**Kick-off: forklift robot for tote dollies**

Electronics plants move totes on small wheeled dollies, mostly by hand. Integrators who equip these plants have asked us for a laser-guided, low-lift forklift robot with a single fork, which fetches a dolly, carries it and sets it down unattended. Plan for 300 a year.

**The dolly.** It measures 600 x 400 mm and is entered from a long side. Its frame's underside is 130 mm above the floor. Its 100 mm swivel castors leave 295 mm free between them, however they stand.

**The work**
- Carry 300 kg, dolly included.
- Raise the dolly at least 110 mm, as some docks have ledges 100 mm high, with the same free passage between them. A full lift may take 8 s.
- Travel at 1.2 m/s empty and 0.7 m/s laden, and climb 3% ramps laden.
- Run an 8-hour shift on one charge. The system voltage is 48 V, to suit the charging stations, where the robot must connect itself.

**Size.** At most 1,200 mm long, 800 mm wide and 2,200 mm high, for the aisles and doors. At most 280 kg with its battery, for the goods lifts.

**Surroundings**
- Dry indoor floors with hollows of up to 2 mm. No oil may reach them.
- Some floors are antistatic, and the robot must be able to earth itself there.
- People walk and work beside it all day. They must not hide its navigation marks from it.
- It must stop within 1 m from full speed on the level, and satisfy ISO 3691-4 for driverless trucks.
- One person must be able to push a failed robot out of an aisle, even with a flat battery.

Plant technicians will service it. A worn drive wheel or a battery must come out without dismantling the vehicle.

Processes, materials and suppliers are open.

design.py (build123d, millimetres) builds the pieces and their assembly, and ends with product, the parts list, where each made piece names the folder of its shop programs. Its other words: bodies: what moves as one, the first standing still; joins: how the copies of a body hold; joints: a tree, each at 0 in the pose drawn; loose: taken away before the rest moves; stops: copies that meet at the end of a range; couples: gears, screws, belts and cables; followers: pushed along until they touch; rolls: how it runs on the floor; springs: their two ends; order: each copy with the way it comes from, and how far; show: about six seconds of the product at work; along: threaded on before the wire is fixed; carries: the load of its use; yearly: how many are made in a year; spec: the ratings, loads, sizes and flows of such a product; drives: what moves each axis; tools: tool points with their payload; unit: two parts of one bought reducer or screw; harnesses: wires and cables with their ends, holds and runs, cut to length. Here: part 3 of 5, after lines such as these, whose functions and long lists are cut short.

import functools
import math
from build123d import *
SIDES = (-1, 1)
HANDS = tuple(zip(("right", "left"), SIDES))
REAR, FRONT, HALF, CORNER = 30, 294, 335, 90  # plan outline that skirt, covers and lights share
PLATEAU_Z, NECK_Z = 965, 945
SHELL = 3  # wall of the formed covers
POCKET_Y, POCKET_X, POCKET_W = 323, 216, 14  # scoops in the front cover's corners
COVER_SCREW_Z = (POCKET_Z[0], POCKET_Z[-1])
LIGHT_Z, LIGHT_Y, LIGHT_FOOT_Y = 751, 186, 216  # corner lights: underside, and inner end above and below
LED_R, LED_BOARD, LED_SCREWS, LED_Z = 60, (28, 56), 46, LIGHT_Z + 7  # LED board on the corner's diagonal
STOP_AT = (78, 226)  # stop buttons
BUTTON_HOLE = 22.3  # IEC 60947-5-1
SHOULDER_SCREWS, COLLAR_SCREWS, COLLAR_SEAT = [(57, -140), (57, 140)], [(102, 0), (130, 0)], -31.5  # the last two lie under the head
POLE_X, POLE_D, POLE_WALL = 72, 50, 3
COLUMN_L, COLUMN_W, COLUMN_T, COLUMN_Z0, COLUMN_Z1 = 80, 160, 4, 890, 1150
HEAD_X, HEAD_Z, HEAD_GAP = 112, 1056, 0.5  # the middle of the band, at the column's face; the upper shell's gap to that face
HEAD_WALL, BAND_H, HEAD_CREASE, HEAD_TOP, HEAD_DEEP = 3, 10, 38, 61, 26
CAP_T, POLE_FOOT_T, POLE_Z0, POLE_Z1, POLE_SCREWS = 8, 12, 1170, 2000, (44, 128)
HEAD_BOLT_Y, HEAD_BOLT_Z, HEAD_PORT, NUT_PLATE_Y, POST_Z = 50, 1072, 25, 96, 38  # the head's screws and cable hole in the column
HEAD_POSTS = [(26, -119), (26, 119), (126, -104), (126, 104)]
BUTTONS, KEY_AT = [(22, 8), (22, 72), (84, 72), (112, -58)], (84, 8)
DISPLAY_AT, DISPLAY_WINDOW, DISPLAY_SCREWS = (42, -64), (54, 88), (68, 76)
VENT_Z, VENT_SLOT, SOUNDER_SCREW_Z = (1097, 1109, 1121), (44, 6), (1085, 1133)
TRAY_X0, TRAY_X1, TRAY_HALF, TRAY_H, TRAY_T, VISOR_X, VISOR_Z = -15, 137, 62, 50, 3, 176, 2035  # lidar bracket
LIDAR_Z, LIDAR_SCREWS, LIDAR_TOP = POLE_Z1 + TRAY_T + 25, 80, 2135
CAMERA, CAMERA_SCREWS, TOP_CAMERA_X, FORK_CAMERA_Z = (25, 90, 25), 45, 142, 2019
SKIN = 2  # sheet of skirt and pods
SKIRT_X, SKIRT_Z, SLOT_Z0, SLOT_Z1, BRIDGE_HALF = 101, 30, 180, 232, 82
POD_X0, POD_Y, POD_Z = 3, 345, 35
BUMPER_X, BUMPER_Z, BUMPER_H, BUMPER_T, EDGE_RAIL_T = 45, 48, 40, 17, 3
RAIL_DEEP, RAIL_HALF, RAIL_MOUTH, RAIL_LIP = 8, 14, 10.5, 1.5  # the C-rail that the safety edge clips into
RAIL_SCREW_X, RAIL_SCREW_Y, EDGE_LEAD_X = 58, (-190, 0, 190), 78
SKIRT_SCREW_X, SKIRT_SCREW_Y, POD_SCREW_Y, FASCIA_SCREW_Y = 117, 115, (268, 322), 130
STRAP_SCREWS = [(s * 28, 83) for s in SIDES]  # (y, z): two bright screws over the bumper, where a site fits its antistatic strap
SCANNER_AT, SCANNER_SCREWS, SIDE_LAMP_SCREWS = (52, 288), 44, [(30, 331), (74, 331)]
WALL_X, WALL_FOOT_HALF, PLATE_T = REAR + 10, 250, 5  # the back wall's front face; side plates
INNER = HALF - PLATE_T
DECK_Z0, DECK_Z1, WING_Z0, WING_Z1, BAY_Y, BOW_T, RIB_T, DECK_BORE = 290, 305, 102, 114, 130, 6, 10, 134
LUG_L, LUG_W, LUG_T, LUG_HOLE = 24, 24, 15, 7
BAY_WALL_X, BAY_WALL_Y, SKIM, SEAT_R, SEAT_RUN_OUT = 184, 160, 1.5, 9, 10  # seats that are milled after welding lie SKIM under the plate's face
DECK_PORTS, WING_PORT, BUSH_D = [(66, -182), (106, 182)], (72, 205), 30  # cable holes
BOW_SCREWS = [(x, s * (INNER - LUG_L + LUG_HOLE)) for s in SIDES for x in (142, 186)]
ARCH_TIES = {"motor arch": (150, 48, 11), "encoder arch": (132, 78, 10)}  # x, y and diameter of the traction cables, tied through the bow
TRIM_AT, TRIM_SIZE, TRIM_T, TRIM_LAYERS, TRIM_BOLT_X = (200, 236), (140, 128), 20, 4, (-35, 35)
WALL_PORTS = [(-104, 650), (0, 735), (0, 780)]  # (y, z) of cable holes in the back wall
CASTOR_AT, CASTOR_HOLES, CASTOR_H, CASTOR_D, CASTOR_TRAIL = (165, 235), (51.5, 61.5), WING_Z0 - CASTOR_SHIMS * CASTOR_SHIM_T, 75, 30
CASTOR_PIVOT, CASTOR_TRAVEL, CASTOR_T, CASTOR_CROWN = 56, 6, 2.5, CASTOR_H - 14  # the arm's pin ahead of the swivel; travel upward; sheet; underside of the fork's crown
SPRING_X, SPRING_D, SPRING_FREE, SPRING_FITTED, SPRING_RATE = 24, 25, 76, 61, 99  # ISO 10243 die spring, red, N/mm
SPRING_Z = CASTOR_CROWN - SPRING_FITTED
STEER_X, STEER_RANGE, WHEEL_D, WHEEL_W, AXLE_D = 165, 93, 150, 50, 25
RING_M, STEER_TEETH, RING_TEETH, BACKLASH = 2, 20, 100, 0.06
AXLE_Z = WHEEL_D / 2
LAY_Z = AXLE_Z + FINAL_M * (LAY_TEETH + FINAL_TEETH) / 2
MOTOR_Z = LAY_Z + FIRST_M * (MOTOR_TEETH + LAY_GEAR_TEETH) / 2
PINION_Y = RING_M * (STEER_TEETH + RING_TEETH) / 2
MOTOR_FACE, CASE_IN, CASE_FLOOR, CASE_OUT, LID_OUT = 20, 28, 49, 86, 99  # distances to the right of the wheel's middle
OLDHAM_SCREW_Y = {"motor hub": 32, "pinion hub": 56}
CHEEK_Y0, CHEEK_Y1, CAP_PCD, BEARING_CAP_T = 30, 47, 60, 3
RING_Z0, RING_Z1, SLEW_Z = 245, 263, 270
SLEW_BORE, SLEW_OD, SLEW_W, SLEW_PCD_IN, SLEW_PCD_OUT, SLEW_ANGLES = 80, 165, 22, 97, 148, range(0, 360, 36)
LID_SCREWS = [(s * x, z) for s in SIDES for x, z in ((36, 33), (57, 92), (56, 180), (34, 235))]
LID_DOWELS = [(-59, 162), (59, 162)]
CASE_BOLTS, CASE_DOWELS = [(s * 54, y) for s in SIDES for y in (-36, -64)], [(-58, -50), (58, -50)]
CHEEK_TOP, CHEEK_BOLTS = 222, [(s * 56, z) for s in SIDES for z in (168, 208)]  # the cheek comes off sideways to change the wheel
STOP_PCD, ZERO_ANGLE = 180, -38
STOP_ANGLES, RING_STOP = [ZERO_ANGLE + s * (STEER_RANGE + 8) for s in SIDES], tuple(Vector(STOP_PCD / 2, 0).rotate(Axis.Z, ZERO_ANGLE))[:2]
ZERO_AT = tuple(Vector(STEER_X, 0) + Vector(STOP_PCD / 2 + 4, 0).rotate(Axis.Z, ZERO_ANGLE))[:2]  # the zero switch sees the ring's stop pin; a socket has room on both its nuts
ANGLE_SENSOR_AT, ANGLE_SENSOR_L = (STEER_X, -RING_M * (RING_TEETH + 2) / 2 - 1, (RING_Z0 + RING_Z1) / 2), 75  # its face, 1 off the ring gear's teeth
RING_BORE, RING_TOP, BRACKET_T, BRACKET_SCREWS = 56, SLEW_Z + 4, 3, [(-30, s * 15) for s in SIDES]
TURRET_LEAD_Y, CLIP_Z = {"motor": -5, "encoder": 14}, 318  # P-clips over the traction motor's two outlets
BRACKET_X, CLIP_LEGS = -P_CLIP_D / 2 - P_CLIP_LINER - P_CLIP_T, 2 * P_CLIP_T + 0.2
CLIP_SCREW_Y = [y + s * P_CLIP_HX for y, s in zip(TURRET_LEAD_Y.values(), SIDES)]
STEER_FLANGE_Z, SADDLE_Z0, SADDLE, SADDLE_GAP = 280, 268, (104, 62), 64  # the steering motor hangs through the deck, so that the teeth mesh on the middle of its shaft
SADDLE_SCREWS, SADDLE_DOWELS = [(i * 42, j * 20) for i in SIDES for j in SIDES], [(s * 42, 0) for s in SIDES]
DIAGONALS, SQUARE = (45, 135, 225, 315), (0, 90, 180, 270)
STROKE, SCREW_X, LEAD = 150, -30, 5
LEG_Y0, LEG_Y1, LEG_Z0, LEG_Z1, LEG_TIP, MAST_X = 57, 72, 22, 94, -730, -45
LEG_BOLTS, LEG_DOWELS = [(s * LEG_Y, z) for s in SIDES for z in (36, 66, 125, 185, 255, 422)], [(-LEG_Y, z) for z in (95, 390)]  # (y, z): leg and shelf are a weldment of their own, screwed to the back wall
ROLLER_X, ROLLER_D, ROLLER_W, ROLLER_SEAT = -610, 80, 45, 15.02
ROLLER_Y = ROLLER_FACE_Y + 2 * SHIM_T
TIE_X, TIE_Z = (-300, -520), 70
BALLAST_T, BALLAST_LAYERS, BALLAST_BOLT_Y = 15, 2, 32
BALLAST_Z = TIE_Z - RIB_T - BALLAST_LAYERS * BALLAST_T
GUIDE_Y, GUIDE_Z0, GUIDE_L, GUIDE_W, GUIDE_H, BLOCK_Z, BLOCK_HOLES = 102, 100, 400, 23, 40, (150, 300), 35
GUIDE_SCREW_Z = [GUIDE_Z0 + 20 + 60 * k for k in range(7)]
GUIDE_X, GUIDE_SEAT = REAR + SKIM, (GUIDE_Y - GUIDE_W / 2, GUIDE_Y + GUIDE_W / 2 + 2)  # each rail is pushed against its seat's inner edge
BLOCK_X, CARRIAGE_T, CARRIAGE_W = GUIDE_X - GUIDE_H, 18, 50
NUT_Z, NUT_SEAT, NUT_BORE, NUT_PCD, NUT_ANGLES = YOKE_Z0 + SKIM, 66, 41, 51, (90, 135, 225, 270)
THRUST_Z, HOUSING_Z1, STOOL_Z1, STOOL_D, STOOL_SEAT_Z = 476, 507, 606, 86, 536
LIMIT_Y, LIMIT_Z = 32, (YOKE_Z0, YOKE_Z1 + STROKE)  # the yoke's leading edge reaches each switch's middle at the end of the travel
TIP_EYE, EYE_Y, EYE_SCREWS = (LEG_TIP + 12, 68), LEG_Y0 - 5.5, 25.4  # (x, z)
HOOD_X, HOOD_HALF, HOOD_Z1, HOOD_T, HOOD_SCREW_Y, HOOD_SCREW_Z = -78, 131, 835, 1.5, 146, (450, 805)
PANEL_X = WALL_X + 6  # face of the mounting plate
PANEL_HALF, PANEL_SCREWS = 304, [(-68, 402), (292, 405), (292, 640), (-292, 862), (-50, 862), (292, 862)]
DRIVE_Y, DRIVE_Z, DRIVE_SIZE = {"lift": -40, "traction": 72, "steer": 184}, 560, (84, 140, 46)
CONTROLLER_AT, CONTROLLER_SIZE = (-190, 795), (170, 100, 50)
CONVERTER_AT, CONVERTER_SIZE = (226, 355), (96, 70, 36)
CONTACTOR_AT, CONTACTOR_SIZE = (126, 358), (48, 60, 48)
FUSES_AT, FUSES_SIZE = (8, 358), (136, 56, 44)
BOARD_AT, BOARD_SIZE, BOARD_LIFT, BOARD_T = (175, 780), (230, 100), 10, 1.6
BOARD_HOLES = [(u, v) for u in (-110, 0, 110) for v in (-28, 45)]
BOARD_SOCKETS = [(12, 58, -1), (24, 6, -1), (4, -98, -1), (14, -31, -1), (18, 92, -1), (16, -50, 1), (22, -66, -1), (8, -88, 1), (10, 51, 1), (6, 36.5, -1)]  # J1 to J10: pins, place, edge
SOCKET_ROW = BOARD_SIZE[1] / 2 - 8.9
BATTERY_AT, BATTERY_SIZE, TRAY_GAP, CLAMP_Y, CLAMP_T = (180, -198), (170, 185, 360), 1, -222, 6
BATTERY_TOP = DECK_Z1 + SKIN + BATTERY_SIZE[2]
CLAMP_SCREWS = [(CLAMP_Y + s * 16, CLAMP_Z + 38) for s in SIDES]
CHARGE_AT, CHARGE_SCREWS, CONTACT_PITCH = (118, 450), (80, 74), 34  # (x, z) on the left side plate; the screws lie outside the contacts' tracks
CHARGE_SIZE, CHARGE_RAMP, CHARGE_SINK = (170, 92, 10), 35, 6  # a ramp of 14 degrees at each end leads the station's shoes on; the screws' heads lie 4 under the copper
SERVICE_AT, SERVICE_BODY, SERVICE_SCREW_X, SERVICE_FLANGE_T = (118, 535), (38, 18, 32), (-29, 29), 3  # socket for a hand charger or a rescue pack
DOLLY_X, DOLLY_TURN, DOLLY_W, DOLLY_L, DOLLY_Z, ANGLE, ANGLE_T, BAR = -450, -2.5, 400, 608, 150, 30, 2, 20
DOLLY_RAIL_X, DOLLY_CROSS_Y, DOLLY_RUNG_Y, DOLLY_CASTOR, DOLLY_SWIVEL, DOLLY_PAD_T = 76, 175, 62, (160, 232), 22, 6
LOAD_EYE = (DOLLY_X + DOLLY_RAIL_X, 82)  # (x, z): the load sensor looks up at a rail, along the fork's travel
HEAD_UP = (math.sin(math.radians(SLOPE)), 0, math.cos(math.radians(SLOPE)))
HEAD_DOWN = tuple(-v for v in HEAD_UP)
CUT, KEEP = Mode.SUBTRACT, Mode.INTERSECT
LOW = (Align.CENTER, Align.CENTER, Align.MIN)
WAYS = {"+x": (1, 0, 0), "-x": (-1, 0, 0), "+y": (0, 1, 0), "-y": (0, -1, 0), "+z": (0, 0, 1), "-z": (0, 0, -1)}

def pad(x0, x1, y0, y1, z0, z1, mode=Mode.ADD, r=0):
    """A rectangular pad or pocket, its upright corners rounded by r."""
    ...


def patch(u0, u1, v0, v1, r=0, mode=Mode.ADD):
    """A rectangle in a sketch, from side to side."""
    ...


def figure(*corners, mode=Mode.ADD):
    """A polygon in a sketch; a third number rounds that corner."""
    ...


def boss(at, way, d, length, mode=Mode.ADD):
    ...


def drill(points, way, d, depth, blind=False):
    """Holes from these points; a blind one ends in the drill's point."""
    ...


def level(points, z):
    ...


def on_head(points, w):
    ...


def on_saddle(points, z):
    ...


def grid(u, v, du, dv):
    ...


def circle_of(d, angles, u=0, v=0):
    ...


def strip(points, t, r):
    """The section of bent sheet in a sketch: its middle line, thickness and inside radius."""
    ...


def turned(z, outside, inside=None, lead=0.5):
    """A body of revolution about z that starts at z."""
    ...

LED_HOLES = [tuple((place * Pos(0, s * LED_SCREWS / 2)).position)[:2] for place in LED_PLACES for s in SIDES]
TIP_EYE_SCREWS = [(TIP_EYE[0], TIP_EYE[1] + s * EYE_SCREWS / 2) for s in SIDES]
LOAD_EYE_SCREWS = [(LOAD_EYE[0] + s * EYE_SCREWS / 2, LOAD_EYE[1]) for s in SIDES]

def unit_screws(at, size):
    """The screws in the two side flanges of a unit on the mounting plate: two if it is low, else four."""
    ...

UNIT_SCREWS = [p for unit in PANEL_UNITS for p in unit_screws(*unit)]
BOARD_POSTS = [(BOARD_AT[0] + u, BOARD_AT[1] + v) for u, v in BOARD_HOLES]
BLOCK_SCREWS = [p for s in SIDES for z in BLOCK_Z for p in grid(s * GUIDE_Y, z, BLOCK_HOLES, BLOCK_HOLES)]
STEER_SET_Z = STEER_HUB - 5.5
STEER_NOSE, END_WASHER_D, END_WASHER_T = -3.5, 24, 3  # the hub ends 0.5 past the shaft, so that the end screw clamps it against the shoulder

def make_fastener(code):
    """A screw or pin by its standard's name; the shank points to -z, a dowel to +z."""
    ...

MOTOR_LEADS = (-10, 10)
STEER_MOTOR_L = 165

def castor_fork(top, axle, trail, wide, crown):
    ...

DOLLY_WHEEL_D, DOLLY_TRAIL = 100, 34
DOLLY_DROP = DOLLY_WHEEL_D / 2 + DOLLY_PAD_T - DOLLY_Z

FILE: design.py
def make_castor_fork():
    """The swivelling part, about the floor under its king pin."""
    half, mid, top = 20, CASTOR_CROWN + CASTOR_T / 2, CASTOR_CROWN + CASTOR_T
    with BuildPart() as fork:
        with BuildSketch(Plane.YZ):
            strip([(-half, 22), (-half, mid), (half, mid), (half, 22)], CASTOR_T, 3)
        extrude(amount=70, both=True)
        with BuildSketch(Plane.XZ):
            figure((42, top), (-25, top), (-CASTOR_TRAIL - 17, 50, 10), (-CASTOR_TRAIL - 17, 22, 12), (CASTOR_PIVOT + 9, 22, 12), (CASTOR_PIVOT + 9, 50, 10))
        extrude(amount=2 * half, both=True, mode=KEEP)
        drill([(-CASTOR_TRAIL, -2 * half, (CASTOR_D + CASTOR_TRAVEL) / 2)], "+y", 8 + CASTOR_TRAVEL, 4 * half)  # the axle's ends stop in these windows
        for s in SIDES:
            boss((CASTOR_PIVOT, 0, CASTOR_D / 2), (0, s, 0), 8, half)
            boss((CASTOR_PIVOT, s * half, CASTOR_D / 2), (0, s, 0), 13, 5)
        boss((SPRING_X, 0, CASTOR_CROWN), "-z", 11, 5)  # seats the spring
    return fork.part


def make_castor_arm():
    half, mid = 17.25, SPRING_Z - CASTOR_T / 2
    with BuildPart() as arm:
        with BuildSketch(Plane.YZ.offset(-CASTOR_TRAIL - 10)):
            strip([(-half, 48), (-half, mid), (half, mid), (half, 48)], CASTOR_T, 3)
        extrude(amount=CASTOR_TRAIL + CASTOR_PIVOT + 18)
        pad(-CASTOR_TRAIL - 10, SPRING_X - SPRING_D / 2 - 1, -20, 20, 0, SPRING_Z + 3, CUT)  # clears the wheel
        boss((-CASTOR_TRAIL, -23, CASTOR_D / 2), "+y", 8, 46)
        boss((SPRING_X, 0, SPRING_Z), "+z", 11, 5)  # seats the spring
        drill([(CASTOR_PIVOT, -20, CASTOR_D / 2)], "+y", 8.1, 40)
    return arm.part


def make_castor_spring():
    with BuildPart() as spring:
        Cylinder(SPRING_D / 2, SPRING_FITTED, align=LOW)
        drill([(0, 0, 0)], "+z", SPRING_D / 2, SPRING_FITTED)
    return spring.part


DOLLY_CASTORS = [Location((x, y, -DOLLY_PAD_T), (0, 0, -90)) for x, y in grid(0, 0, 2 * DOLLY_CASTOR[0], 2 * DOLLY_CASTOR[1])]


def make_dolly():
    """The tote dolly that the robot carries: an angle rim on square tubes, with four castors."""
    with BuildPart() as castor:
        pad(-54, 54, -39, 39, 0, DOLLY_PAD_T, r=12)
        pad(-48, 48, -38, 38, -2.5, 0, r=10)
        turned(-13, [(62, -1)], lead=2)
        add(castor_fork(-12, DOLLY_DROP, DOLLY_TRAIL, 44.5, 62), rotation=(0, 0, DOLLY_SWIVEL))
        for x, y in grid(0, 0, 76, 56):
            boss((x, y, -2.5), "-z", 10.5, 3.3)
    w, l = DOLLY_W / 2, DOLLY_L / 2
    with BuildPart() as dolly:
        for mode, wall in ((Mode.ADD, 0), (CUT, ANGLE_T)):
            half = BAR / 2 - wall
            for y in (-DOLLY_CROSS_Y, 0, DOLLY_CROSS_Y):
                pad(5 - w, w - 5, y - half, y + half, wall - BAR, -wall, mode)
            for s in SIDES:
                pad(s * DOLLY_RAIL_X - half, s * DOLLY_RAIL_X + half, -DOLLY_CROSS_Y, DOLLY_CROSS_Y, wall - BAR, -wall, mode)
                pad(-DOLLY_RAIL_X, DOLLY_RAIL_X, s * DOLLY_RUNG_Y - half, s * DOLLY_RUNG_Y + half, wall - BAR, -wall, mode)
        for leg, high in ((ANGLE, ANGLE_T), (ANGLE_T, ANGLE)):
            with BuildSketch():
                Rectangle(DOLLY_W, DOLLY_L)
                Rectangle(DOLLY_W - 2 * leg, DOLLY_L - 2 * leg, mode=CUT)
            extrude(amount=high)
        with Locations(*DOLLY_CASTORS):
            add(castor.part)
    return dolly.part


# ======== Bought electrics and sensors ========

def panel_unit(size):
    """A case with two screw flanges: x across, y up, z away from the mounting plate."""
    w, h, deep = size
    pad(-w / 2, w / 2, -h / 2, h / 2, 0, deep, r=2)
    pad(-w / 2 - 11, w / 2 + 11, -h / 2, h / 2, 0, 3, r=3)
    drill(level(unit_screws((0, 0), size), 0), "+z", 4.5, 3)


def socket(u, v, w, across, high):
    """A socket's shroud on the upper or lower edge of a panel unit."""
    pad(u - across / 2, u + across / 2, v - 3, v + 3, w - high / 2, w + high / 2)


DRIVE_SOCKETS = {"motor": (-24, 1, 36), "encoder": (8, 1, 36), "bus": (30, 1, 12), "supply": (0, -1, 14)}  # across, edge, height
CONTROLLER_BUS, CAMERA_PORT = (30, -1, 12), (50, -35)
CONTROLLER_PORTS, PORT_H = {"lidar": -24, "lidar power": -7, "top camera": 10, "fork camera": 27}, 34  # up its left edge
FUSE_TERMINALS = dict(zip(("lift", "battery", "traction", "steer", "converter", "charging", "service", "contactor"), range(-56, 57, 16)))  # the middle of each pair
CONTACTOR_TERMINALS, CONTACTOR_SOCKET, CONVERTER_TERMINALS, TERMINAL_PITCH = -12, (12, 1, 13), (-30, 15, 31), 8


def make_servo_drive():
    with BuildPart() as drive:
        panel_unit(DRIVE_SIZE)
        for u in range(-32, 33, 8):
            pad(u - 2, u + 2, -56, 56, DRIVE_SIZE[2] - 5, DRIVE_SIZE[2], CUT)
        for u, edge, w in DRIVE_SOCKETS.values():
            socket(u, edge * DRIVE_SIZE[1] / 2, w, 32 if u < 0 else 20, 15)
    return drive.part

def make_controller():
    with BuildPart() as box:
        panel_unit(CONTROLLER_SIZE)
        for u in range(-75, 76, 10):
            pad(u - 3, u + 3, -60, 60, CONTROLLER_SIZE[2] - 6, CONTROLLER_SIZE[2], CUT)
        socket(CONTROLLER_BUS[0], -CONTROLLER_SIZE[1] / 2, CONTROLLER_BUS[2], 17, 14)
        pad(CAMERA_PORT[0] - 10, CAMERA_PORT[0] + 10, CAMERA_PORT[1] - 6, CAMERA_PORT[1] + 6, 0, CONTROLLER_SIZE[2] + 3)
        for v in CONTROLLER_PORTS.values():
            pad(0, CONTROLLER_SIZE[0] / 2 + 3, v - 7.5, v + 7.5, PORT_H - 8, PORT_H + 8)
    return box.part


def terminal_unit(size, pairs):
    """A panel unit whose screw terminals take their wires from above."""
    with BuildPart() as unit:
        panel_unit(size)
        pad(-size[0], size[0], size[1] / 2 - 14, size[1], 26, size[2], CUT)
        drill([(u + s * TERMINAL_PITCH / 2, size[1] / 2 - 7, 26) for u in pairs for s in SIDES], "-z", 5.5, 3)
    return unit.part


def make_contactor():
    u, _, w = CONTACTOR_SOCKET
    with BuildPart() as unit:
        add(terminal_unit(CONTACTOR_SIZE, [CONTACTOR_TERMINALS]))
        socket(u, CONTACTOR_SIZE[1] / 2, w, 17, 14)
        pad(-21, -3, -24, 6, CONTACTOR_SIZE[2], CONTACTOR_SIZE[2] + 16, r=1)  # precharge relay
        pad(3, 19, -24, 6, CONTACTOR_SIZE[2], CONTACTOR_SIZE[2] + 14, r=3)  # precharge resistor
    return unit.part


def make_fuse_block():
    with BuildPart() as block:
        add(terminal_unit(FUSES_SIZE, FUSE_TERMINALS.values()))
        for u in range(-54, 55, 18):
            pad(u - 7, u + 7, -24, 10, FUSES_SIZE[2], FUSES_SIZE[2] + 4, r=2)
    return block.part


BATTERY_SOCKET = (-55, 125)  # behind the middle, above the underside
BATTERY_DATA, CHARGE_SOCKET = (-50, 62), -13  # the management board's socket on the lid; the charging relay's beside the terminals


def make_battery():
    l, w, h = BATTERY_SIZE
    with BuildPart() as battery:
        pad(-l / 2, l / 2, -w / 2, w / 2, 0, h, r=6)
        fillet(battery.edges().group_by(Axis.Z)[0], 3)
        pad(l / 2 - 18, l / 2, -50, 50, h - 70, h - 42, CUT)  # grip
        pad(BATTERY_SOCKET[0] - 10, BATTERY_SOCKET[0] + 10, 0, w / 2 + 4, BATTERY_SOCKET[1] - 20, BATTERY_SOCKET[1] + 20)
        pad(BATTERY_DATA[0] - 7, BATTERY_DATA[0] + 7, BATTERY_DATA[1] - 7, BATTERY_DATA[1] + 7, h, h + 3)
    return battery.part


def make_tray_strip():  # foam on each lip of the tray, squeezed by a third; each presses with 16 N, so the battery lifts out by hand
    with BuildPart() as foam:
        pad(-1.5, 0, -7.5, 7.5, 5, 17)
    return foam.part


def ramped(length, width, z0, z1, ramp, rise):
    """A bar along x whose top falls away at both ends."""
    end = length / 2
    with BuildSketch(Plane.XZ) as section:
        figure((-end, z0), (end, z0), (end, z1 - rise), (end - ramp, z1), (ramp - end, z1), (-end, z1 - rise))
    extrude(section.sketch, width / 2, both=True)


def make_charging_block():
    contact, (length, width, high) = make_charging_contact(), CHARGE_SIZE
    with BuildPart() as block:
        ramped(length, width, 0, high, CHARGE_RAMP, high - 1)
        pad(-20, 20, -15, 15, -22, 0, r=4)
        for s in SIDES:
            add(Pos(0, s * CONTACT_PITCH / 2) * contact, mode=CUT)
        for d, depth in ((5.5, high), (10.5, CHARGE_SINK)):
            drill(level(grid(0, 0, *CHARGE_SCREWS), high), "-z", d, depth)
    return block.part


def make_charging_contact():
    with BuildPart() as contact:
        ramped(84, 18, 7, CHARGE_SIZE[2] + 1, 5, 1.2)
        pad(-44, 44, -11, 11, 7, 8.5)  # moulded in by this rim
    return contact.part


def make_service_socket():
    w, h, deep = SERVICE_BODY
    with BuildPart() as inlet:
        pad(-37, 37, -16, 16, 0, SERVICE_FLANGE_T, r=5)
        pad(-w / 2, w / 2, -h / 2, h / 2, -deep, 0, r=2)
        pad(-17.8, 17.8, -8.1, 8.1, SERVICE_FLANGE_T - 15, SERVICE_FLANGE_T, CUT)  # takes an SB50 plug
        drill([(x, 0, 0) for x in SERVICE_SCREW_X], "+z", 5.5, SERVICE_FLANGE_T)
    return inlet.part


def make_service_cap():
    with BuildPart() as cap:
        pad(-22, 22, -13, 13, SERVICE_FLANGE_T, SERVICE_FLANGE_T + 3, r=3)
        pad(-17.8, 17.8, -8.1, 8.1, SERVICE_FLANGE_T - 5, SERVICE_FLANGE_T)
    return cap.part


def make_lidar_base():
    with BuildPart() as base:
        pad(-53, 53, -53, 53, 0, 34, r=16)
        with Locations((0, 0, 34)):
            Cone(53, 44, 12, align=LOW)
        drill(level(grid(0, 0, LIDAR_SCREWS, LIDAR_SCREWS), 0), "+z", 5, 10)
        for s in SIDES:
            boss((0, s * 10, 0), "-z", 12, 4)  # M12 sockets
    return base.part


def make_lidar_window():
    with BuildPart() as window:
        turned(46, [(80, LIDAR_TOP - LIDAR_Z - 8)])
    return window.part


def make_lidar_cap():
    with BuildPart() as cap:
        turned(LIDAR_TOP - LIDAR_Z - 8, [(88, LIDAR_TOP - LIDAR_Z)], lead=2)
    return cap.part


def make_depth_camera():
    """Looks along +x from its back on x = 0; screwed from below."""
    with BuildPart() as camera:
        with BuildSketch(Plane.YZ):
            patch(-CAMERA[1] / 2, CAMERA[1] / 2, 0, CAMERA[2], 5)
        extrude(amount=CAMERA[0])
        drill([(CAMERA[0], y, CAMERA[2] / 2) for y in (-30, 0, 30)], "-x", 11, 1)
        drill([(CAMERA[0] - 7, s * CAMERA_SCREWS / 2, 0) for s in SIDES], "+z", 3, 7)
    return camera.part


def make_fork_camera():
    with BuildPart() as camera:
        pad(0, 29, -40, 40, -11, 14)
        drill([(19, s * 22, -11) for s in SIDES], "+z", 12, 1)
        drill([(0, s * CAMERA_SCREWS / 2, 8) for s in SIDES], "+x", 3, 7)
    return camera.part


def make_scanner():
    h = SLOT_Z0 - WING_Z1
    with BuildPart() as scanner:
        pad(-30, 30, -30, 30, 0, h - 4, r=5)
        with BuildSketch(Plane.XZ):
            figure((0, h - 4), (29, h - 4), (29, h + 4), (25, h + 6), (29, h + 36), (33, h + 37), (33, h + 48, 3), (0, h + 48))
        revolve(axis=Axis.Z)
        drill(level(grid(0, 0, SCANNER_SCREWS, SCANNER_SCREWS), 0), "+z", 4, 10)
        drill([(0, -30, 36)], "+y", 12, 2)  # M12 socket
    return scanner.part


def make_side_lamp():
    half = (SIDE_LAMP_SCREWS[1][0] - SIDE_LAMP_SCREWS[0][0]) / 2
    with BuildPart() as lamp:
        pad(-42, 42, -9, 9, 0, 60, r=2)
        pad(-28, 28, 6, 9, 28, 50, CUT)
        drill([(s * half, 0, 0) for s in SIDES], "+z", 4, 10)
        drill([(s * 36, -9, 24) for s in SIDES], "+y", 8, 2)  # an M8 socket for either hand
    return lamp.part


def make_side_lamp_lens():
    with BuildPart() as lens:
        pad(-28, 28, 6, 10, 28, 50)
        boss((0, 10, 41), "+y", 12, 1.5)
    return lens.part


def make_photo_sensor():
    with BuildPart() as sensor:
        pad(-10, 10, -5.5, 5.5, -17, 17, r=1)
        drill([(-10, 0, s * 4) for s in SIDES], "+x", 7, 0.6)
        drill([(10, 0, 0)], "-x", 8, 2)  # M8 socket
        drill([(0, -5.5, s * EYE_SCREWS / 2) for s in SIDES], "+y", 3, 11)
    return sensor.part


def make_load_sensor():
    with BuildPart() as sensor:
        pad(-17, 17, -5.5, 5.5, -10, 10, r=1)
        drill([(s * 4, 0, 10) for s in SIDES], "-z", 7, 0.6)
        drill([(17, 0, 0)], "-x", 8, 2)  # M8 socket
        drill([(s * EYE_SCREWS / 2, -5.5, 0) for s in SIDES], "+y", 3, 11)
    return sensor.part


def make_limit_switch():
    with BuildPart() as switch:
        pad(-18, 0, -16, 16, -9, 9, r=1)
        drill([(0, s * 10, 0) for s in SIDES], "-x", 3.4, 18)
        drill([(-18, s * 10, 0) for s in SIDES], "+x", 6.2, 4)
        drill([(-9, -16, 0)], "+y", 8, 2)  # M8 socket
    return switch.part


def make_zero_switch():
    with BuildPart() as switch:
        turned(-19, [(12, 26)])
    return switch.part


def make_angle_sensor():
    with BuildPart() as sensor:
        turned(0, [(12, ANGLE_SENSOR_L)])
    return sensor.part


def make_stop_guard():
    with BuildPart() as guard:
        turned(0, [(90, 42)], [(BUTTON_HOLE, 2), (83, 42)], 0.8)
        with PolarLocations(42, 3, 42):  # finger gaps
            with Locations((0, 0, 16)):
                Box(30, 26, 30, align=LOW, mode=CUT)
    return guard.part


def make_stop_body():
    with BuildPart() as body:
        turned(-13, [(22, 0), (29.5, 11)])
    return body.part


def make_stop_contacts():
    with BuildPart() as contacts:
        pad(-15, 15, -15, 15, -19, -13, r=2)
        for s in SIDES:
            pad(-19, 19, s * 0.2, s * 10, -47, -19)
        drill(level(grid(0, 0, 28, 10), -47), "+z", 6, 1.5)
    return contacts.part


def make_sounder():
    with BuildPart() as sounder:
        pad(-24, 24, 0, 22, SOUNDER_SCREW_Z[0] - 5, SOUNDER_SCREW_Z[1] + 5)
        drill([(0, 0, VENT_Z[1])], "+y", 36, 2)
        drill([(0, 0, z) for z in SOUNDER_SCREW_Z], "+y", 3, 8)
    return sounder.part


def make_stop_head():
    with BuildPart() as head:
        with BuildSketch(Plane.XZ):
            figure((0, 11), (9, 11), (9, 19), (20, 19, 1.5), (20, 37, 9), (0, 37))
        revolve(axis=Axis.Z)
    return head.part


def make_push_button():
    with BuildPart() as button:
        turned(-30, [(19, -14), (22, 0), (29, 11), (22, 13)])
    return button.part


def key_blank(blade):
    """In a sketch: a key, about the eye in its bow."""
    patch(-4, 4, -13 - blade, -12, 1)
    patch(-11, 11, -13, 6, 8)
    Circle(2.5, mode=CUT)


def make_key_switch():
    eye = Pos(0, 0, 32) * Rot(0, 0, -30)
    ring = eye * Rot(0, 35, 0) * Pos(14, 0, 0)
    with BuildPart() as switch:
        turned(-30, [(19, -14), (22, 0), (29, 11), (16, 14)])
        with BuildSketch(Plane(eye * Rot(90, 0, 0))):  # the key stands in it
            key_blank(7)
        extrude(amount=1.1, both=True)
        with Locations(ring):
            Torus(12, 0.8)
        with BuildSketch(Plane(ring * Pos(10, 0, 0) * Rot(0, -21, 0) * Rot(35, 0, 90))):
            key_blank(34)
        extrude(amount=1.1, both=True)
    return switch.part


def make_display():
    with BuildPart() as display:
        pad(-38, 38, -46, 46, -8.6, -7, r=3)
        pad(-29, 29, -46, 46, -7, 0)
        pad(-8, 8, 28, 36, -15, -8)
        drill(level(grid(0, 0, *DISPLAY_SCREWS), -7), "-z", 3.2, 2)
    return display.part


def make_safety_board():
    with BuildPart() as board:
        pad(-BOARD_SIZE[0] / 2, BOARD_SIZE[0] / 2, -BOARD_SIZE[1] / 2, BOARD_SIZE[1] / 2, 0, BOARD_T)
        drill(level(BOARD_HOLES, 0), "+z", 3.2, BOARD_T)
        pegs = {(u + s * (0.75 * pins - 3.65) * (pins > 6), edge * (SOCKET_ROW + 4.32)) for pins, u, edge in BOARD_SOCKETS for s in SIDES}  # Micro-Fit 3.0 headers
        drill(level(sorted(pegs), 0), "+z", 3, BOARD_T)
    return board.part


def make_light_board():
    with BuildPart() as board:
        pad(-LED_BOARD[0] / 2, LED_BOARD[0] / 2, -LED_BOARD[1] / 2, LED_BOARD[1] / 2, 0, BOARD_T)
        drill([(0, s * LED_SCREWS / 2, 0) for s in SIDES], "+z", 3.2, BOARD_T)
    return board.part


# ======== Places ========

def facing(at, way, x=None):
    """A place whose z points that way."""
    return Plane(at, x_dir=WAYS.get(x, x), z_dir=WAYS.get(way, way)).location


def across(x, points):
    return [(x, y, z) for y, z in points]


def shaft_at(z):
    return Pos(STEER_X, 0, z) * Rot(90, 0, 90)


def paired(z):
    """A piece drawn for the left side, turned over for the right and as drawn for the left."""
    return [Location((0, 0, z), (180, 0, 0)), Pos(0, 0, z)]


def on_panel(at, lift=0):
    return facing((PANEL_X + lift, *at), "+x", "+y")


TURRET, AXLE, LAY, MOTOR_SHAFT = Pos(STEER_X, 0, 0), shaft_at(AXLE_Z), shaft_at(LAY_Z), shaft_at(MOTOR_Z)
STEER_SHAFT = Location((STEER_X, PINION_Y, 0), (0, 0, 180 / STEER_TEETH))
STEER_SET_WAY = tuple(Vector(-1, 0).rotate(Axis.Z, 180 / STEER_TEETH))
P_CLIPS = [facing((STEER_X + BRACKET_X, y, CLIP_Z), "+x", (0, s, 0)) for y, s in zip(TURRET_LEAD_Y.values(), SIDES)]
CASTORS = [Pos(CASTOR_AT[0], s * CASTOR_AT[1]) for s in SIDES]
ROLLER_SIDES = [facing((ROLLER_X, 0, ROLLER_D / 2), (0, s, 0), "+x") for s in SIDES]
ROLLER_BEARINGS = [side * Pos(0, 0, z) for side in ROLLER_SIDES for z in (ROLLER_Y, ROLLER_Y + ROLLER_W - 11)]
DOLLY = Location((DOLLY_X, 0, DOLLY_Z), (0, 0, DOLLY_TURN))
CHARGER, SERVICE = (facing((x, HALF, z), "+y", "+x") for x, z in (CHARGE_AT, SERVICE_AT))
STOPS = [Pos(STOP_AT[0], s * STOP_AT[1], PLATEAU_Z + 2) for s in SIDES]
WING_Z, SKIRT_LUG_Z, FASCIA_Z = (WING_Z0 + WING_Z1) / 2, WING_Z0 - LUG_L + LUG_HOLE, LIGHT_Z + LUG_L - LUG_HOLE
FRONT_CAMERA_X = FRONT - PLATE_T - 1 - CAMERA[0]
LUGS = [*(facing((POCKET_X - SHELL, s * POCKET_Y, z), "+x", (0, -s, 0)) for s in SIDES for z in COVER_SCREW_Z),
        *(facing((SKIRT_SCREW_X, s * (HALF - SKIN), SKIRT_LUG_Z), (0, s, 0), "+z") for s in SIDES),
        *(facing((FRONT - PLATE_T, s * FASCIA_SCREW_Y, FASCIA_Z), "+x", "-z") for s in SIDES),
        *(facing((x, y, PLATEAU_Z - SHELL), "+z", "-x") for x, y in SHOULDER_SCREWS),
        *(facing((x, y, LIGHT_Z - BOW_T), "+z", (0, y, 0)) for x, y in BOW_SCREWS)]
BUSHES = [*(Pos(x, y, DECK_Z1) for x, y in DECK_PORTS), Pos(*WING_PORT, WING_Z1), *(facing((WALL_X, y, z), "+x") for y, z in WALL_PORTS)]

# Screws in the drive, the lift, the castors, the ballast and the pole go in with medium thread locker.
FIXINGS = {  # set: (standard, points under the heads, the way the heads face)
    "lid": ("ISO4762 M5x20", [(STEER_X + x, 5.5 - LID_OUT, z) for x, z in LID_SCREWS], "-y"),
    "lid dowels": ("ISO2338 6x20", [(STEER_X + x, 10 - CASE_OUT, z) for x, z in LID_DOWELS], "-y"),
    "traction motor": ("ISO4762 M5x20", [(x, 8 - MOTOR_FACE, z) for x, z in circle_of(90, DIAGONALS, STEER_X, MOTOR_Z)], "+y"),
    **{name: ("ISO4026 M5x8", [(STEER_X, -OLDHAM_SCREW_Y[name], MOTOR_Z + key_top + 8)], "+z") for name, key_top in (("motor hub", 12), ("pinion hub", 7.5))},
    "cheek": ("ISO4762 M8x90", [(STEER_X + x, CHEEK_Y1, z) for x, z in CHEEK_BOLTS], "+y"),
    "bearing cap": ("ISO4762 M4x12", [(x, CHEEK_Y1 + BEARING_CAP_T, z) for x, z in circle_of(CAP_PCD, DIAGONALS, STEER_X, AXLE_Z)], "+y"),
    "ring gear": ("ISO4762 M8x25", [(STEER_X + x, y, RING_Z1 - 8.5) for x, y in CASE_BOLTS], "+z"),
    "ring dowels": ("ISO2338 6x20", [(STEER_X + x, y, RING_Z0 - 10) for x, y in CASE_DOWELS], "+z"),
    "ring stop": ("ISO8734 8x32", [(STEER_X + RING_STOP[0], RING_STOP[1], RING_Z1 - 11)], "+z"),
    "deck stops": ("ISO8734 8x32", level(circle_of(STOP_PCD, STOP_ANGLES, STEER_X), DECK_Z1 - 33), "+z"),
    "slew inner": ("ISO4762 M5x25", level(circle_of(SLEW_PCD_IN, SLEW_ANGLES, STEER_X), SLEW_Z + SLEW_W - 5.5), "+z"),
    "slew outer": ("ISO4762 M5x25", level(circle_of(SLEW_PCD_OUT, SLEW_ANGLES, STEER_X), DECK_Z1), "+z"),
    "steering pinion": ("ISO4026 M5x8", [tuple((STEER_SHAFT * Pos(-14.99, 0, RING_Z0 + STEER_SET_Z)).position)], STEER_SET_WAY),
    "pinion end": ("ISO4762 M5x12", [(STEER_X, PINION_Y, RING_Z0 + STEER_NOSE - END_WASHER_T)], "-z"),
    "cable bracket": ("ISO4762 M4x12", [(STEER_X + x, y, RING_TOP + BRACKET_T) for x, y in BRACKET_SCREWS], "+z"),
    "cable clips": ("ISO7380 M5x8", [(STEER_X + BRACKET_X + CLIP_LEGS + 1, y, CLIP_Z) for y in CLIP_SCREW_Y], "+x"),
    "steering motor": ("ISO4762 M5x20", level(circle_of(70, DIAGONALS, STEER_X, PINION_Y), STEER_FLANGE_Z + 8), "+z"),
    "saddle": ("ISO4762 M6x25", on_saddle(SADDLE_SCREWS, DECK_Z1), "+z"),
    "saddle dowels": ("ISO2338 6x20", on_saddle(SADDLE_DOWELS, DECK_Z0 - 12), "+z"),
    "castors": ("ISO4762 M8x16", [(x, s * y, CASTOR_H - 2.5) for s in SIDES for x, y in grid(*CASTOR_AT, *CASTOR_HOLES)], "-z"),
    "ballast": ("ISO10642 M8x40", [(x, s * BALLAST_BOLT_Y, BALLAST_Z) for x in TIE_X for s in SIDES], "-z"),
    "trim weights": ("ISO4762 M8x90", [(TRIM_AT[0] + x, TRIM_AT[1], DECK_Z1 + TRIM_LAYERS * TRIM_T) for x in TRIM_BOLT_X], "+z"),
    "leg": ("ISO4762 M8x25", across(WALL_X, LEG_BOLTS), "+x"),
    "leg dowels": ("ISO2338 6x20", across(GUIDE_X - 12, LEG_DOWELS), "+x"),
    "rails": ("ISO4762 M6x20", [(GUIDE_X - 13, s * GUIDE_Y, z) for s in SIDES for z in GUIDE_SCREW_Z], "-x"),
    "carriages": ("ISO4762 M6x25", across(BLOCK_X - CARRIAGE_T, BLOCK_SCREWS), "-x"),
    "ball nut": ("ISO4762 M6x20", level(circle_of(NUT_PCD, NUT_ANGLES, SCREW_X), NUT_Z - 10), "-z"),
    "coupling": ("ISO4026 M5x8", [(SCREW_X - 16.5, 0, THRUST_Z + 68)], "-x"),
    "stool": ("ISO4762 M6x80", level(circle_of(70, SQUARE, SCREW_X), STOOL_SEAT_Z), "+z"),
    "lift motor": ("ISO4762 M5x20", level(circle_of(70, DIAGONALS, SCREW_X), STOOL_Z1 + 8), "+z"),
    "limit switches": ("ISO4762 M3x20", [(REAR - 14, LIMIT_Y + s * 10, z) for s in SIDES for z in LIMIT_Z], "-x"),
    "lift cover": ("ISO7380 M5x8", [(REAR - HOOD_T, s * HOOD_SCREW_Y, z) for s in SIDES for z in HOOD_SCREW_Z], "-x"),
    "mounting plate": ("ISO7380 M6x12", across(PANEL_X, PANEL_SCREWS), "+x"),
    "units": ("ISO7380 M4x8", across(PANEL_X + 3, UNIT_SCREWS), "+x"),
    "safety board": ("ISO4762 M3x6", across(PANEL_X + BOARD_LIFT + BOARD_T, BOARD_POSTS), "+x"),
    "lights": ("ISO4762 M3x12", level(LED_HOLES, LED_Z + BOARD_T), "+z"),
    "front camera": ("ISO4762 M3x12", [(FRONT - PLATE_T - 8, s * CAMERA_SCREWS / 2, LIGHT_Z - BOW_T) for s in SIDES], "-z"),
    "top camera": ("ISO7380 M3x8", [(TOP_CAMERA_X + CAMERA[0] - 7, s * CAMERA_SCREWS / 2, VISOR_Z + TRAY_T) for s in SIDES], "+z"),
    "fork camera": ("ISO7380 M3x8", [(TRAY_X0, s * CAMERA_SCREWS / 2, FORK_CAMERA_Z + 8) for s in SIDES], "-x"),
    "sounder": ("ISO7380 M3x8", [(POLE_X, -COLUMN_W / 2, z) for z in SOUNDER_SCREW_Z], "-y"),
    "scanners": ("ISO4762 M4x20", [(x, s * y, WING_Z0) for s in SIDES for x, y in grid(*SCANNER_AT, SCANNER_SCREWS, SCANNER_SCREWS) + SIDE_LAMP_SCREWS], "-z"),
    "charging block": ("ISO7380 M5x12", [(x, HALF + CHARGE_SIZE[2] - CHARGE_SINK, z) for x, z in grid(*CHARGE_AT, *CHARGE_SCREWS)], "+y"),
    "service socket": ("ISO7380 M5x8", [(SERVICE_AT[0] + x, HALF + SERVICE_FLANGE_T, SERVICE_AT[1]) for x in SERVICE_SCREW_X], "+y"),
    "battery clamp": ("ISO4762 M6x20", across(PANEL_X + CLAMP_T, CLAMP_SCREWS), "+x"),
    "bow": ("ISO7380 M5x16", level(BOW_SCREWS, LIGHT_Z), "+z"),
    "front cover": ("ISO7380 M5x12", [(POCKET_X, s * POCKET_Y, z) for s in SIDES for z in COVER_SCREW_Z], "+x"),
    "shoulder": ("ISO7380 M5x12", level(SHOULDER_SCREWS, PLATEAU_Z), "+z"),
    "collar": ("ISO7380 M5x12", on_head(COLLAR_SCREWS, COLLAR_SEAT), HEAD_UP),
    "fascia": ("ISO7380 M5x12", [(FRONT - PLATE_T + 3, s * FASCIA_SCREW_Y, FASCIA_Z) for s in SIDES], "+x"),
    "skirt": ("ISO7380 M5x12", [(FRONT, s * SKIRT_SCREW_Y, WING_Z) for s in SIDES], "+x"),
    "strap": ("ISO7380 M5x6", across(FRONT, STRAP_SCREWS), "+x"),
    "pods": ("ISO7380 M5x12", [(POD_X0, s * y, WING_Z) for s in SIDES for y in POD_SCREW_Y], "-x"),
    "bumper": ("ISO7380 M5x8", [(FRONT + EDGE_RAIL_T, y, BUMPER_Z) for y in RAIL_SCREW_Y], "+x"),
    "head": ("ISO7380 M6x16", [(HEAD_X - COLUMN_T, s * HEAD_BOLT_Y, HEAD_BOLT_Z) for s in SIDES], "-x"),
    "nut plate": ("ISO7380 M4x8", [(HEAD_X, s * NUT_PLATE_Y, HEAD_BOLT_Z) for s in SIDES], "-x"),
    "head shells": ("TAPPING 4.2x16", on_head(HEAD_POSTS, POST_Z - HEAD_WALL), HEAD_DOWN),
    "display": ("TAPPING 2.9x9.5", on_head(grid(*DISPLAY_AT, *DISPLAY_SCREWS), HEAD_TOP - HEAD_WALL - 8.6), HEAD_DOWN),
    "pole": ("ISO10642 M8x20", level(grid(POLE_X, 0, *POLE_SCREWS), POLE_Z0), "+z"),
    "lidar": ("ISO4762 M5x35", level(grid(POLE_X, 0, LIDAR_SCREWS, LIDAR_SCREWS), POLE_Z1), "-z"),
}
for hand, s in HANDS:
    FIXINGS[f"{hand} sensors"] = ("ISO4762 M3x25", [(x, s * LEG_Y1, z) for x, z in TIP_EYE_SCREWS + (LOAD_EYE_SCREWS if hand == "left" else [])], (0, s, 0))
    FIXINGS[f"{hand} skirt"] = ("ISO7380 M5x12", [(SKIRT_SCREW_X, s * HALF, SKIRT_LUG_Z)], (0, s, 0))
    FIXINGS[f"{hand} bumper"] = ("ISO7380 M5x8", [(RAIL_SCREW_X, s * (POD_Y + EDGE_RAIL_T), BUMPER_Z)], (0, s, 0))
STANDARDS = {"ISO4762": "Cap screw", "ISO7380": "Button screw", "ISO10642": "Countersunk screw", "ISO4026": "Set screw", "ISO2338": "Dowel", "ISO8734": "Hardened dowel", "TAPPING": "Tapping screw"}


def fasteners(code):
    piece = make_fastener(code)
    return [facing(at, way) * piece for its_code, points, way in FIXINGS.values() if its_code == code for at in points]


def each(places, piece):
    return [place * piece for place in places]


# ======== Wiring ========
# 48 V, 26 A: battery > 30 A fuse > contactor > fuses of 20 A (traction), 15 A (lift) and 10 A (steering); it doesn't lift while it drives.
# The contactor closes once its precharge relay has filled the drives through 22 ohm (2.4 A, 0.5 s); its mirror contact (MAIN_OFF) shows a weld.
# Ahead of the contactor: 30 A fuses from the charging block and from the service socket, 5 A fuse to the converter. Nothing is above 58 V, so nothing needs an earth.
# The charging pads are dead until the board closes their relay (CHARGE) at the station; PADS reports a voltage on them.
# The service socket has no relay: a hand charger or a 48 V rescue pack in it wakes a flat battery and feeds the converter.
# To push the robot away, button 2 is held: the traction brake opens while the contactor stays off, and closes again above 0.5 m/s.
# 24 V, 6 A: converter, switched on by the key > safety board > 4 A fuse (V_PC: controller, lidar), 3 A fuse (V_DRIVE: the drives' logic and encoders,
# alive through every stop) and 2 A fuse (+24V: scanners, sensors, lamps, sounder, relays).
# V_SAFE, 1.4 A, is V_DRIVE behind both relays in series. It alone feeds the contactor's coil and both brakes, so either channel closes them; both read it back.
# 5 V and 3.3 V: made on the safety board for the display and its logic. The cameras take 5 V from the controller's USB.
# Each motor has its power leads (phases, earth, 24 V brake) and an encoder cable to its drive; drives, controller, battery and board share the CAN bus.
# The traction motor's leads are clipped to the turret and tied to the bow. Between them loose fine wires and two 5 mm cables take the steering's twist: 230 degrees a metre over the upright 0.4 m, of the 360 that they bear.
# The board has two channels, A and B, each with its processor and relay. The relays switch V_SAFE and the drives' torque-off inputs.
# Emergency stop, category 1: each channel's pulsed feed (TEST) runs through both buttons to its processor and its relay's coil, which a capacitor holds in for 1.2 s or more.
# The motors brake at 1.7 m/s2 (0.82 s from 1.4 m/s); the processors drop the relays at standstill, when the speed leaves that ramp, or after 1 s, and latch until button 1 resets them.
# The traction brake alone gives 850 N at the tyre: 0.29 m and 245 J from 1.4 m/s empty, 0.21 m and 180 J from 0.8 m/s laden.
# Scanners: the warning field (WARN) slows the robot. The protective field (OSSD) stops it in the same way, and it restarts by itself.
# Channel A takes speed, direction and steering angle from the drives over CAN. Channel B counts them itself: SPEED from the traction motor's second encoder,
# ANGLE from the ring gear's teeth, in steps of 0.9 degrees from ZERO. If they differ by 0.1 m/s or 3 degrees, the robot stops. Both read ZERO, TOP and LOAD.
# FIELD1 to FIELD3, opposite in A and B, pick the fields: fast, slow, left, right, fork first, under a dolly, at the charger, and both flanks of the fork while it lowers.
# Both channels hold a laden robot to 0.8 m/s, and to 0.3 m/s fork first. Both read the tip sensors, and the edge's end resistor: pressed, shorted or cut, it latches a stop.

LIFT_SENSORS = {"top limit": "TOP", "low limit": "LOW", "load": "LOAD", "right tip": "TIP_R", "left tip": "TIP_L"}
FIELDS = " ".join(f"FIELD{k}_{channel}" for k in (1, 2, 3) for channel in "AB")

CIRCUITS = {  # socket of the safety board: in the order of its pins, the nets that go to each end
    "J1": {"converter out": "VIN GND KEY_A KEY_B", "coil": "V_SAFE MAIN PRECHARGE +24V MAIN_OFF", "charge relay": "+24V CHARGE PADS"},
    "J2": {**{f"{axis} bus": "V_DRIVE GND CANH CANL STO1 STO2" + " V_SAFE" * (axis != "steer") for axis in DRIVE_Y}, "zero": "+24V GND ZERO"},
    "J3": {"controller": "V_PC GND CANH CANL"},
    "J4": {"right scanner": f"+24V GND OSSD_RA OSSD_RB WARN_R {FIELDS}", "right lamp": "+24V LAMP_R"},
    "J5": {"left scanner": f"+24V GND OSSD_LA OSSD_LB WARN_L {FIELDS}", "left lamp": "+24V LAMP_L", "edge": "EDGE GND"},
    "J6": {**{f"button {k}": f"BUTTON{k} GND" for k in range(1, 5)}, "key": "KEY_A KEY_B", "display": "+5V GND TX RX", "sounder": "+24V HORN"},
    "J7": {**{end: f"+24V GND {net}" for end, net in LIFT_SENSORS.items()}, "battery data": "CANH CANL GND", "angle": "+24V GND ANGLE_1 ANGLE_2"},
    "J8": {"right stop": "TEST_A A1 TEST_B B1", "right light": "+24V GREEN_R RED_R"},
    "J9": {"left stop": "A1 A2 B1 B2", "left light": "+24V GREEN_L RED_L"},
    "J10": {"traction encoder lead": "+24V GND SPEED_1 SPEED_2"},
}
POWER_Z, SIGNAL_Z, TOP_Z, LEG_LOOM_Y, LEG_LOOM_Z = 442, 682, 858, -45, 82
TIES = {  # name: copy that the mount sticks to, where, the way it faces, the way the bundle runs, the bundle's diameter
    **{f"power {k}": ("Mounting plate-1", (PANEL_X, y, POWER_Z), "+x", "+y", d) for k, (y, d) in enumerate(((38, 8), (90, 13), (150, 13), (208, 12)), 1)},
    **{f"riser {k}": ("Mounting plate-1", (PANEL_X, 256, z), "+x", "+z", d) for k, (z, d) in enumerate(((505, 11), (648, 7.5)), 1)},
    **{f"signal {k}": ("Mounting plate-1", (PANEL_X, y, z), "+x", "-y", d) for k, (y, z, d) in enumerate(((72, SIGNAL_Z, 14), (22, SIGNAL_Z, 14), (-50, SIGNAL_Z, 14), (-122, 700, 10)), 1)},
    **{f"right {k}": ("Back wall-1", (WALL_X, -165, z), "+x", "-z", 9) for k, z in enumerate((620, 480, 350), 1)},
    **{f"left {k}": ("Left side-1", (62, INNER, z), "-y", "-z", 9) for k, z in enumerate((650, 520, 395), 1)},
    "right bay": ("Bay wall-1", (70, -BAY_WALL_Y - RIB_T / 2, 215), "-y", "-z", 9),
    "left bay": ("Bay wall-2", (92, BAY_WALL_Y + RIB_T / 2, 215), "+y", "-z", 10),
    **{f"{hand} wing": (f"Wing-{k}", (90, s * 238, WING_Z1), "+z", "+y", 4.5) for k, (hand, s) in enumerate(HANDS, 1)},
    "deck 1": ("Drive deck-1", (76, -110, DECK_Z1), "+z", "+y", 4),
    "deck 2": ("Drive deck-1", (STEER_X, -90, DECK_Z1), "+z", "+x", 4),
    "deck 3": ("Drive deck-1", (112, -240, DECK_Z0), "-z", "+x", 4),
    "speed": ("Mounting plate-1", (PANEL_X, 165, 668), "+x", "-y", 5),
    "wing": ("Wing-2", (90, 266, WING_Z0), "-z", "+y", 4),
    **{f"mast {k}": ("Back wall-1", (REAR, y, z), "-x", "-z", d) for k, (y, z, d) in enumerate(((-90, 575, 10), *((LEG_LOOM_Y, z, 9) for z in (438, 370, 300, 215))), 1)},
    **{f"leg {k}": ("Right leg plate-1", (x, -LEG_Y0, LEG_LOOM_Z), "+y", "-x", 6) for k, x in enumerate(range(-50, LEG_TIP, -140), 1)},
    "load tie": ("Left leg plate-1", (-260, LEG_Y0, LEG_LOOM_Z), "-y", "-x", 4),
    **{f"top {k}": ("Mounting plate-1", (PANEL_X, y, TOP_Z), "+x", "-y", 5) for k, y in enumerate((35, -80, -180, -268), 1)},
    **{f"{hand} light tie": (f"{hand.title()} side-1", (120, s * INNER, 806), (0, -s, 0), "+x", 3) for hand, s in HANDS},
    **{f"column {k}": ("Column-1", (POLE_X - COLUMN_L / 2 + COLUMN_T, y, z), "+x", "+z", d) for k, (y, z, d) in enumerate(((28, 925, 7), (-30, 905, 12), (20, 1030, 7)), 1)},
    "camera": ("Bow-1", (FRONT - 40, -85, LIGHT_Z), "+z", "-y", 4),
}
CORE_COLOURS = ("brown", "blue", "black", "white", "grey", "pink")
M12_COLOURS = ("brown", "blue", "white", "green", "pink", "yellow", "black", "grey", "red", "violet", "grey-pink")  # IEC 61076-2-101, 12 poles
SENSOR_PINS = (1, 3, 4, 2)  # plus, 0 V and signals on M8 and A-coded M12 plugs, IEC 60947-5-2


def plug(on, by, at, out, row="+y", **more):
    return {"on": on, "by": by, "at": tuple(at), "out": WAYS.get(out, out), "row": WAYS[row], **more}


def unit_plug(on, by, at, size, u, edge, w):
    return plug(on, by, (PANEL_X + w, at[0] + u, at[1] + edge * (size[1] / 2 + 3)), (0, 0, edge))


def drive_plug(axis, name, by):
    return {**unit_plug(f"Servo drive-{list(DRIVE_Y).index(axis) + 1}", by, (DRIVE_Y[axis], DRIVE_Z), DRIVE_SIZE, *DRIVE_SOCKETS[name]), "keyed": "a labelled sleeve; supply and bus branches reach no other drive",
            **({"fitted_in_place": True, "amps": 23, "mm2": 4} if name == "motor" else {})}  # high-current 5.08 terminal plug


def terminals(on, at, size, u):
    return plug(on, "ferrule", (PANEL_X + 13, at[0] + u, at[1] + size[1] / 2), "+z", pitch=TERMINAL_PITCH)


def head_plug(on, by, u, v, w, **more):
    return plug(on, by, on_head([(u, v)], w)[0], HEAD_DOWN, **more)


ENDS = {
    **{ref: {"board": "Safety board-1", "ref": ref, "fitted_in_place": ref == "J6"} for ref in CIRCUITS},
    **{f"{name} fuse": terminals("Fuse block-1", FUSES_AT, FUSES_SIZE, u) for name, u in FUSE_TERMINALS.items()},
    "contactor": terminals("Contactor-1", CONTACTOR_AT, CONTACTOR_SIZE, CONTACTOR_TERMINALS),
    "coil": unit_plug("Contactor-1", "Micro-Fit 2x3", CONTACTOR_AT, CONTACTOR_SIZE, *CONTACTOR_SOCKET),
    "converter": terminals("Converter-1", CONVERTER_AT, CONVERTER_SIZE, CONVERTER_TERMINALS[0]),
    "converter out": terminals("Converter-1", CONVERTER_AT, CONVERTER_SIZE, sum(CONVERTER_TERMINALS[1:]) / 2),
    "battery": plug("Battery-1", "SB50", (BATTERY_AT[0] + BATTERY_SOCKET[0], BATTERY_AT[1] + BATTERY_SIZE[1] / 2 + 4, DECK_Z1 + SKIN + BATTERY_SOCKET[1]), "+y", "+z", after="Battery-1"),
    "battery data": plug("Battery-1", "JST XH 3", (BATTERY_AT[0] + BATTERY_DATA[0], BATTERY_AT[1] + BATTERY_DATA[1], BATTERY_TOP + 3), "+z", after="Battery-1"),
    "charge relay": plug("Charging block-1", "JST XH 3", (CHARGE_AT[0] + CHARGE_SOCKET, HALF - 22, CHARGE_AT[1]), "-y", "+z"),
    "charging": plug("Charging block-1", "ferrule", (CHARGE_AT[0], HALF - 22, CHARGE_AT[1]), "-y", "+z", pitch=12),
    "service": plug("Service socket-1", "lead", (SERVICE_AT[0], HALF - SERVICE_BODY[2], SERVICE_AT[1]), "-y", "+x", pitch=16),
    **{axis: drive_plug(axis, "supply", "XT60") for axis in DRIVE_Y},
    **{f"{axis} {name}": drive_plug(axis, name, by) for axis in DRIVE_Y for name, by in (("bus", "Micro-Fit 2x4"), ("motor", "pluggable 5.08 6"), ("encoder", "Micro-Fit 2x3"))},
    "controller": unit_plug("Controller-1", "Micro-Fit 2x2", CONTROLLER_AT, CONTROLLER_SIZE, *CONTROLLER_BUS),
    **{f"{name} port": plug("Controller-1", by, (PANEL_X + PORT_H, CONTROLLER_AT[0] + CONTROLLER_SIZE[0] / 2 + 3, CONTROLLER_AT[1] + v), "+y", "+x", keyed="any port serves")
       for (name, v), by in zip(CONTROLLER_PORTS.items(), ("RJ45", "Micro-Fit 2x1", "USB-C", "USB-C"))},
    "front camera port": plug("Controller-1", "USB-C", (PANEL_X + CONTROLLER_SIZE[2] + 3, CONTROLLER_AT[0] + CAMERA_PORT[0], CONTROLLER_AT[1] + CAMERA_PORT[1]), "+x"),
    "front camera": plug("Depth camera-1", "lead", (FRONT_CAMERA_X, -25, LIGHT_Z + CAMERA[2] / 2), "-x"),
    "top camera": plug("Depth camera-2", "USB-C", (TOP_CAMERA_X, 0, VISOR_Z - 15), "-x"),
    "fork camera": plug("Fork camera-1", "lead", (TRAY_X0 + TRAY_T + 29, 0, FORK_CAMERA_Z), "+x"),
    **{name: plug("Lidar base-1", "M12 4", (POLE_X, s * 10, LIDAR_Z - 4), "-z", keyed="D-coded for data, A-coded for power") for name, s in zip(("lidar", "lidar power"), SIDES)},
    **{f"traction {name} lead": plug("Traction motor-1", "lead", (STEER_X, y, MOTOR_Z + 46), "+z") for name, y in TURRET_LEAD_Y.items()},
    **{f"steer {name} lead": plug("Steering motor-1", "lead", (STEER_X, PINION_Y + v, STEER_FLANGE_Z + STEER_MOTOR_L + 6), "+z") for name, v in zip(("motor", "encoder"), MOTOR_LEADS)},
    **{f"lift {name} lead": plug("Lift motor-1", "lead", (SCREW_X + 36, y, z), "+x") for name, (y, z) in zip(("encoder", "motor"), WALL_PORTS[1:])},
    "angle": plug("Angle sensor-1", "M8 4", Vector(ANGLE_SENSOR_AT) - Vector(0, ANGLE_SENSOR_L), "-y", "+x"),
    "zero": plug("Zero switch-1", "M8 3", (*ZERO_AT, DECK_Z1 + 26), "+z"),
    **{f"{hand} scanner": plug(f"Scanner-{k}", "M12 12", (SCANNER_AT[0], s * (SCANNER_AT[1] - 30), WING_Z1 + 36), (0, -s, 0), "+x") for k, (hand, s) in enumerate(HANDS, 1)},
    **{f"{hand} lamp": plug(f"Side lamp-{k}", "M8 3", (SCANNER_AT[0] + 36, s * (SIDE_LAMP_SCREWS[0][1] - 9), WING_Z1 + 24), (0, -s, 0), "+x") for k, (hand, s) in enumerate(HANDS, 1)},
    **{f"{hand} stop": plug(f"Stop button contacts-{k}", "ferrule", (STOP_AT[0], s * STOP_AT[1], PLATEAU_Z - 45), "-z",
                            pins=dict(zip("1324", level(grid(STOP_AT[0], s * STOP_AT[1], 28, 10), PLATEAU_Z - 45)))) for k, (hand, s) in enumerate(HANDS, 1)},
    **{f"{hand} light": {"board": f"Light board-{k}", "ref": "J1"} for k, (hand, s) in enumerate(HANDS, 1)},
    "edge": plug("Safety edge-1", "M8 3", (EDGE_LEAD_X, POD_Y + RAIL_DEEP, BUMPER_Z), "-y", "+x"),
    **{f"{name} limit": plug(f"Limit switch-{k}", "M8 3", (REAR - 9, LIMIT_Y - 16, z), "-y", "+x", after="Buffer-4") for k, (name, z) in enumerate(zip(("low", "top"), LIMIT_Z), 1)},
    **{f"{hand} tip": plug(f"Photo sensor-{k}", "M8 3", (TIP_EYE[0] + 10, s * (EYE_Y - 0.5), TIP_EYE[1]), "+x", after="Buffer-4") for k, (hand, s) in enumerate(HANDS, 1)},
    "load": plug("Load sensor-1", "M8 3", (LOAD_EYE[0] + 17, EYE_Y - 0.5, LOAD_EYE[1]), "+x", after="Buffer-4"),
    **{f"button {k}": head_plug(f"Push button-{k}", "solder", u, v, HEAD_TOP - 30, pitch=6, after="Display-1") for k, (u, v) in enumerate(BUTTONS, 1)},
    "key": head_plug("Key switch-1", "solder", *KEY_AT, HEAD_TOP - 30, pitch=6, after="Display-1"),
    "display": head_plug("Display-1", "JST XH 4", DISPLAY_AT[0], DISPLAY_AT[1] + 32, HEAD_TOP - HEAD_WALL - 15),
    "sounder": plug("Sounder-1", "JST PH 2", (POLE_X - 20, COLUMN_T + 22 - COLUMN_W / 2, SOUNDER_SCREW_Z[0]), "+y", "+x"),
}
HOLDS = {
    **{name: {"tie": f"Tie mount-{k}", "at": tuple(Vector(at) + Vector(WAYS.get(way, way)) * (5.2 + d / 2)), "along": WAYS[along], **({"after": "Buffer-4"} if at[0] <= REAR else {})}
       for k, (name, (_, at, way, along, d)) in enumerate(TIES.items(), 1)},  # the lift's sensor leads are tied in before the fork goes on
    **{name: {"tie": "Bow-1", "at": (x, y, LIGHT_Z - BOW_T - 0.2 - d / 2), "along": WAYS["+x"]} for name, (x, y, d) in ARCH_TIES.items()},
    **{f"{name} clip": {"by": f"P-clip liner-{k}", "at": (STEER_X, y, CLIP_Z), "along": WAYS["+z"]} for k, (name, y) in enumerate(TURRET_LEAD_Y.items(), 1)},
    "in pole": {"at": (POLE_X, 0, POLE_Z1 - 110), "along": WAYS["+z"]},
    "in head": {"at": (HEAD_X + 22, 0, HEAD_BOLT_Z - 16), "along": (1, 0, -1)},
}


def pins_for(end):
    """The socket of the safety board that feeds this end, and each (net, its pin there, the end's pin)."""
    ref, ends = next((ref, ends) for ref, ends in CIRCUITS.items() if end in ends)
    first = sum(len(nets.split()) for nets in list(ends.values())[:list(ends).index(end)])
    return ref, [(net, str(first + k), str(SENSOR_PINS[k - 1] if ENDS[end].get("by", "").startswith("M8") else k)) for k, net in enumerate(ends[end].split(), 1)]
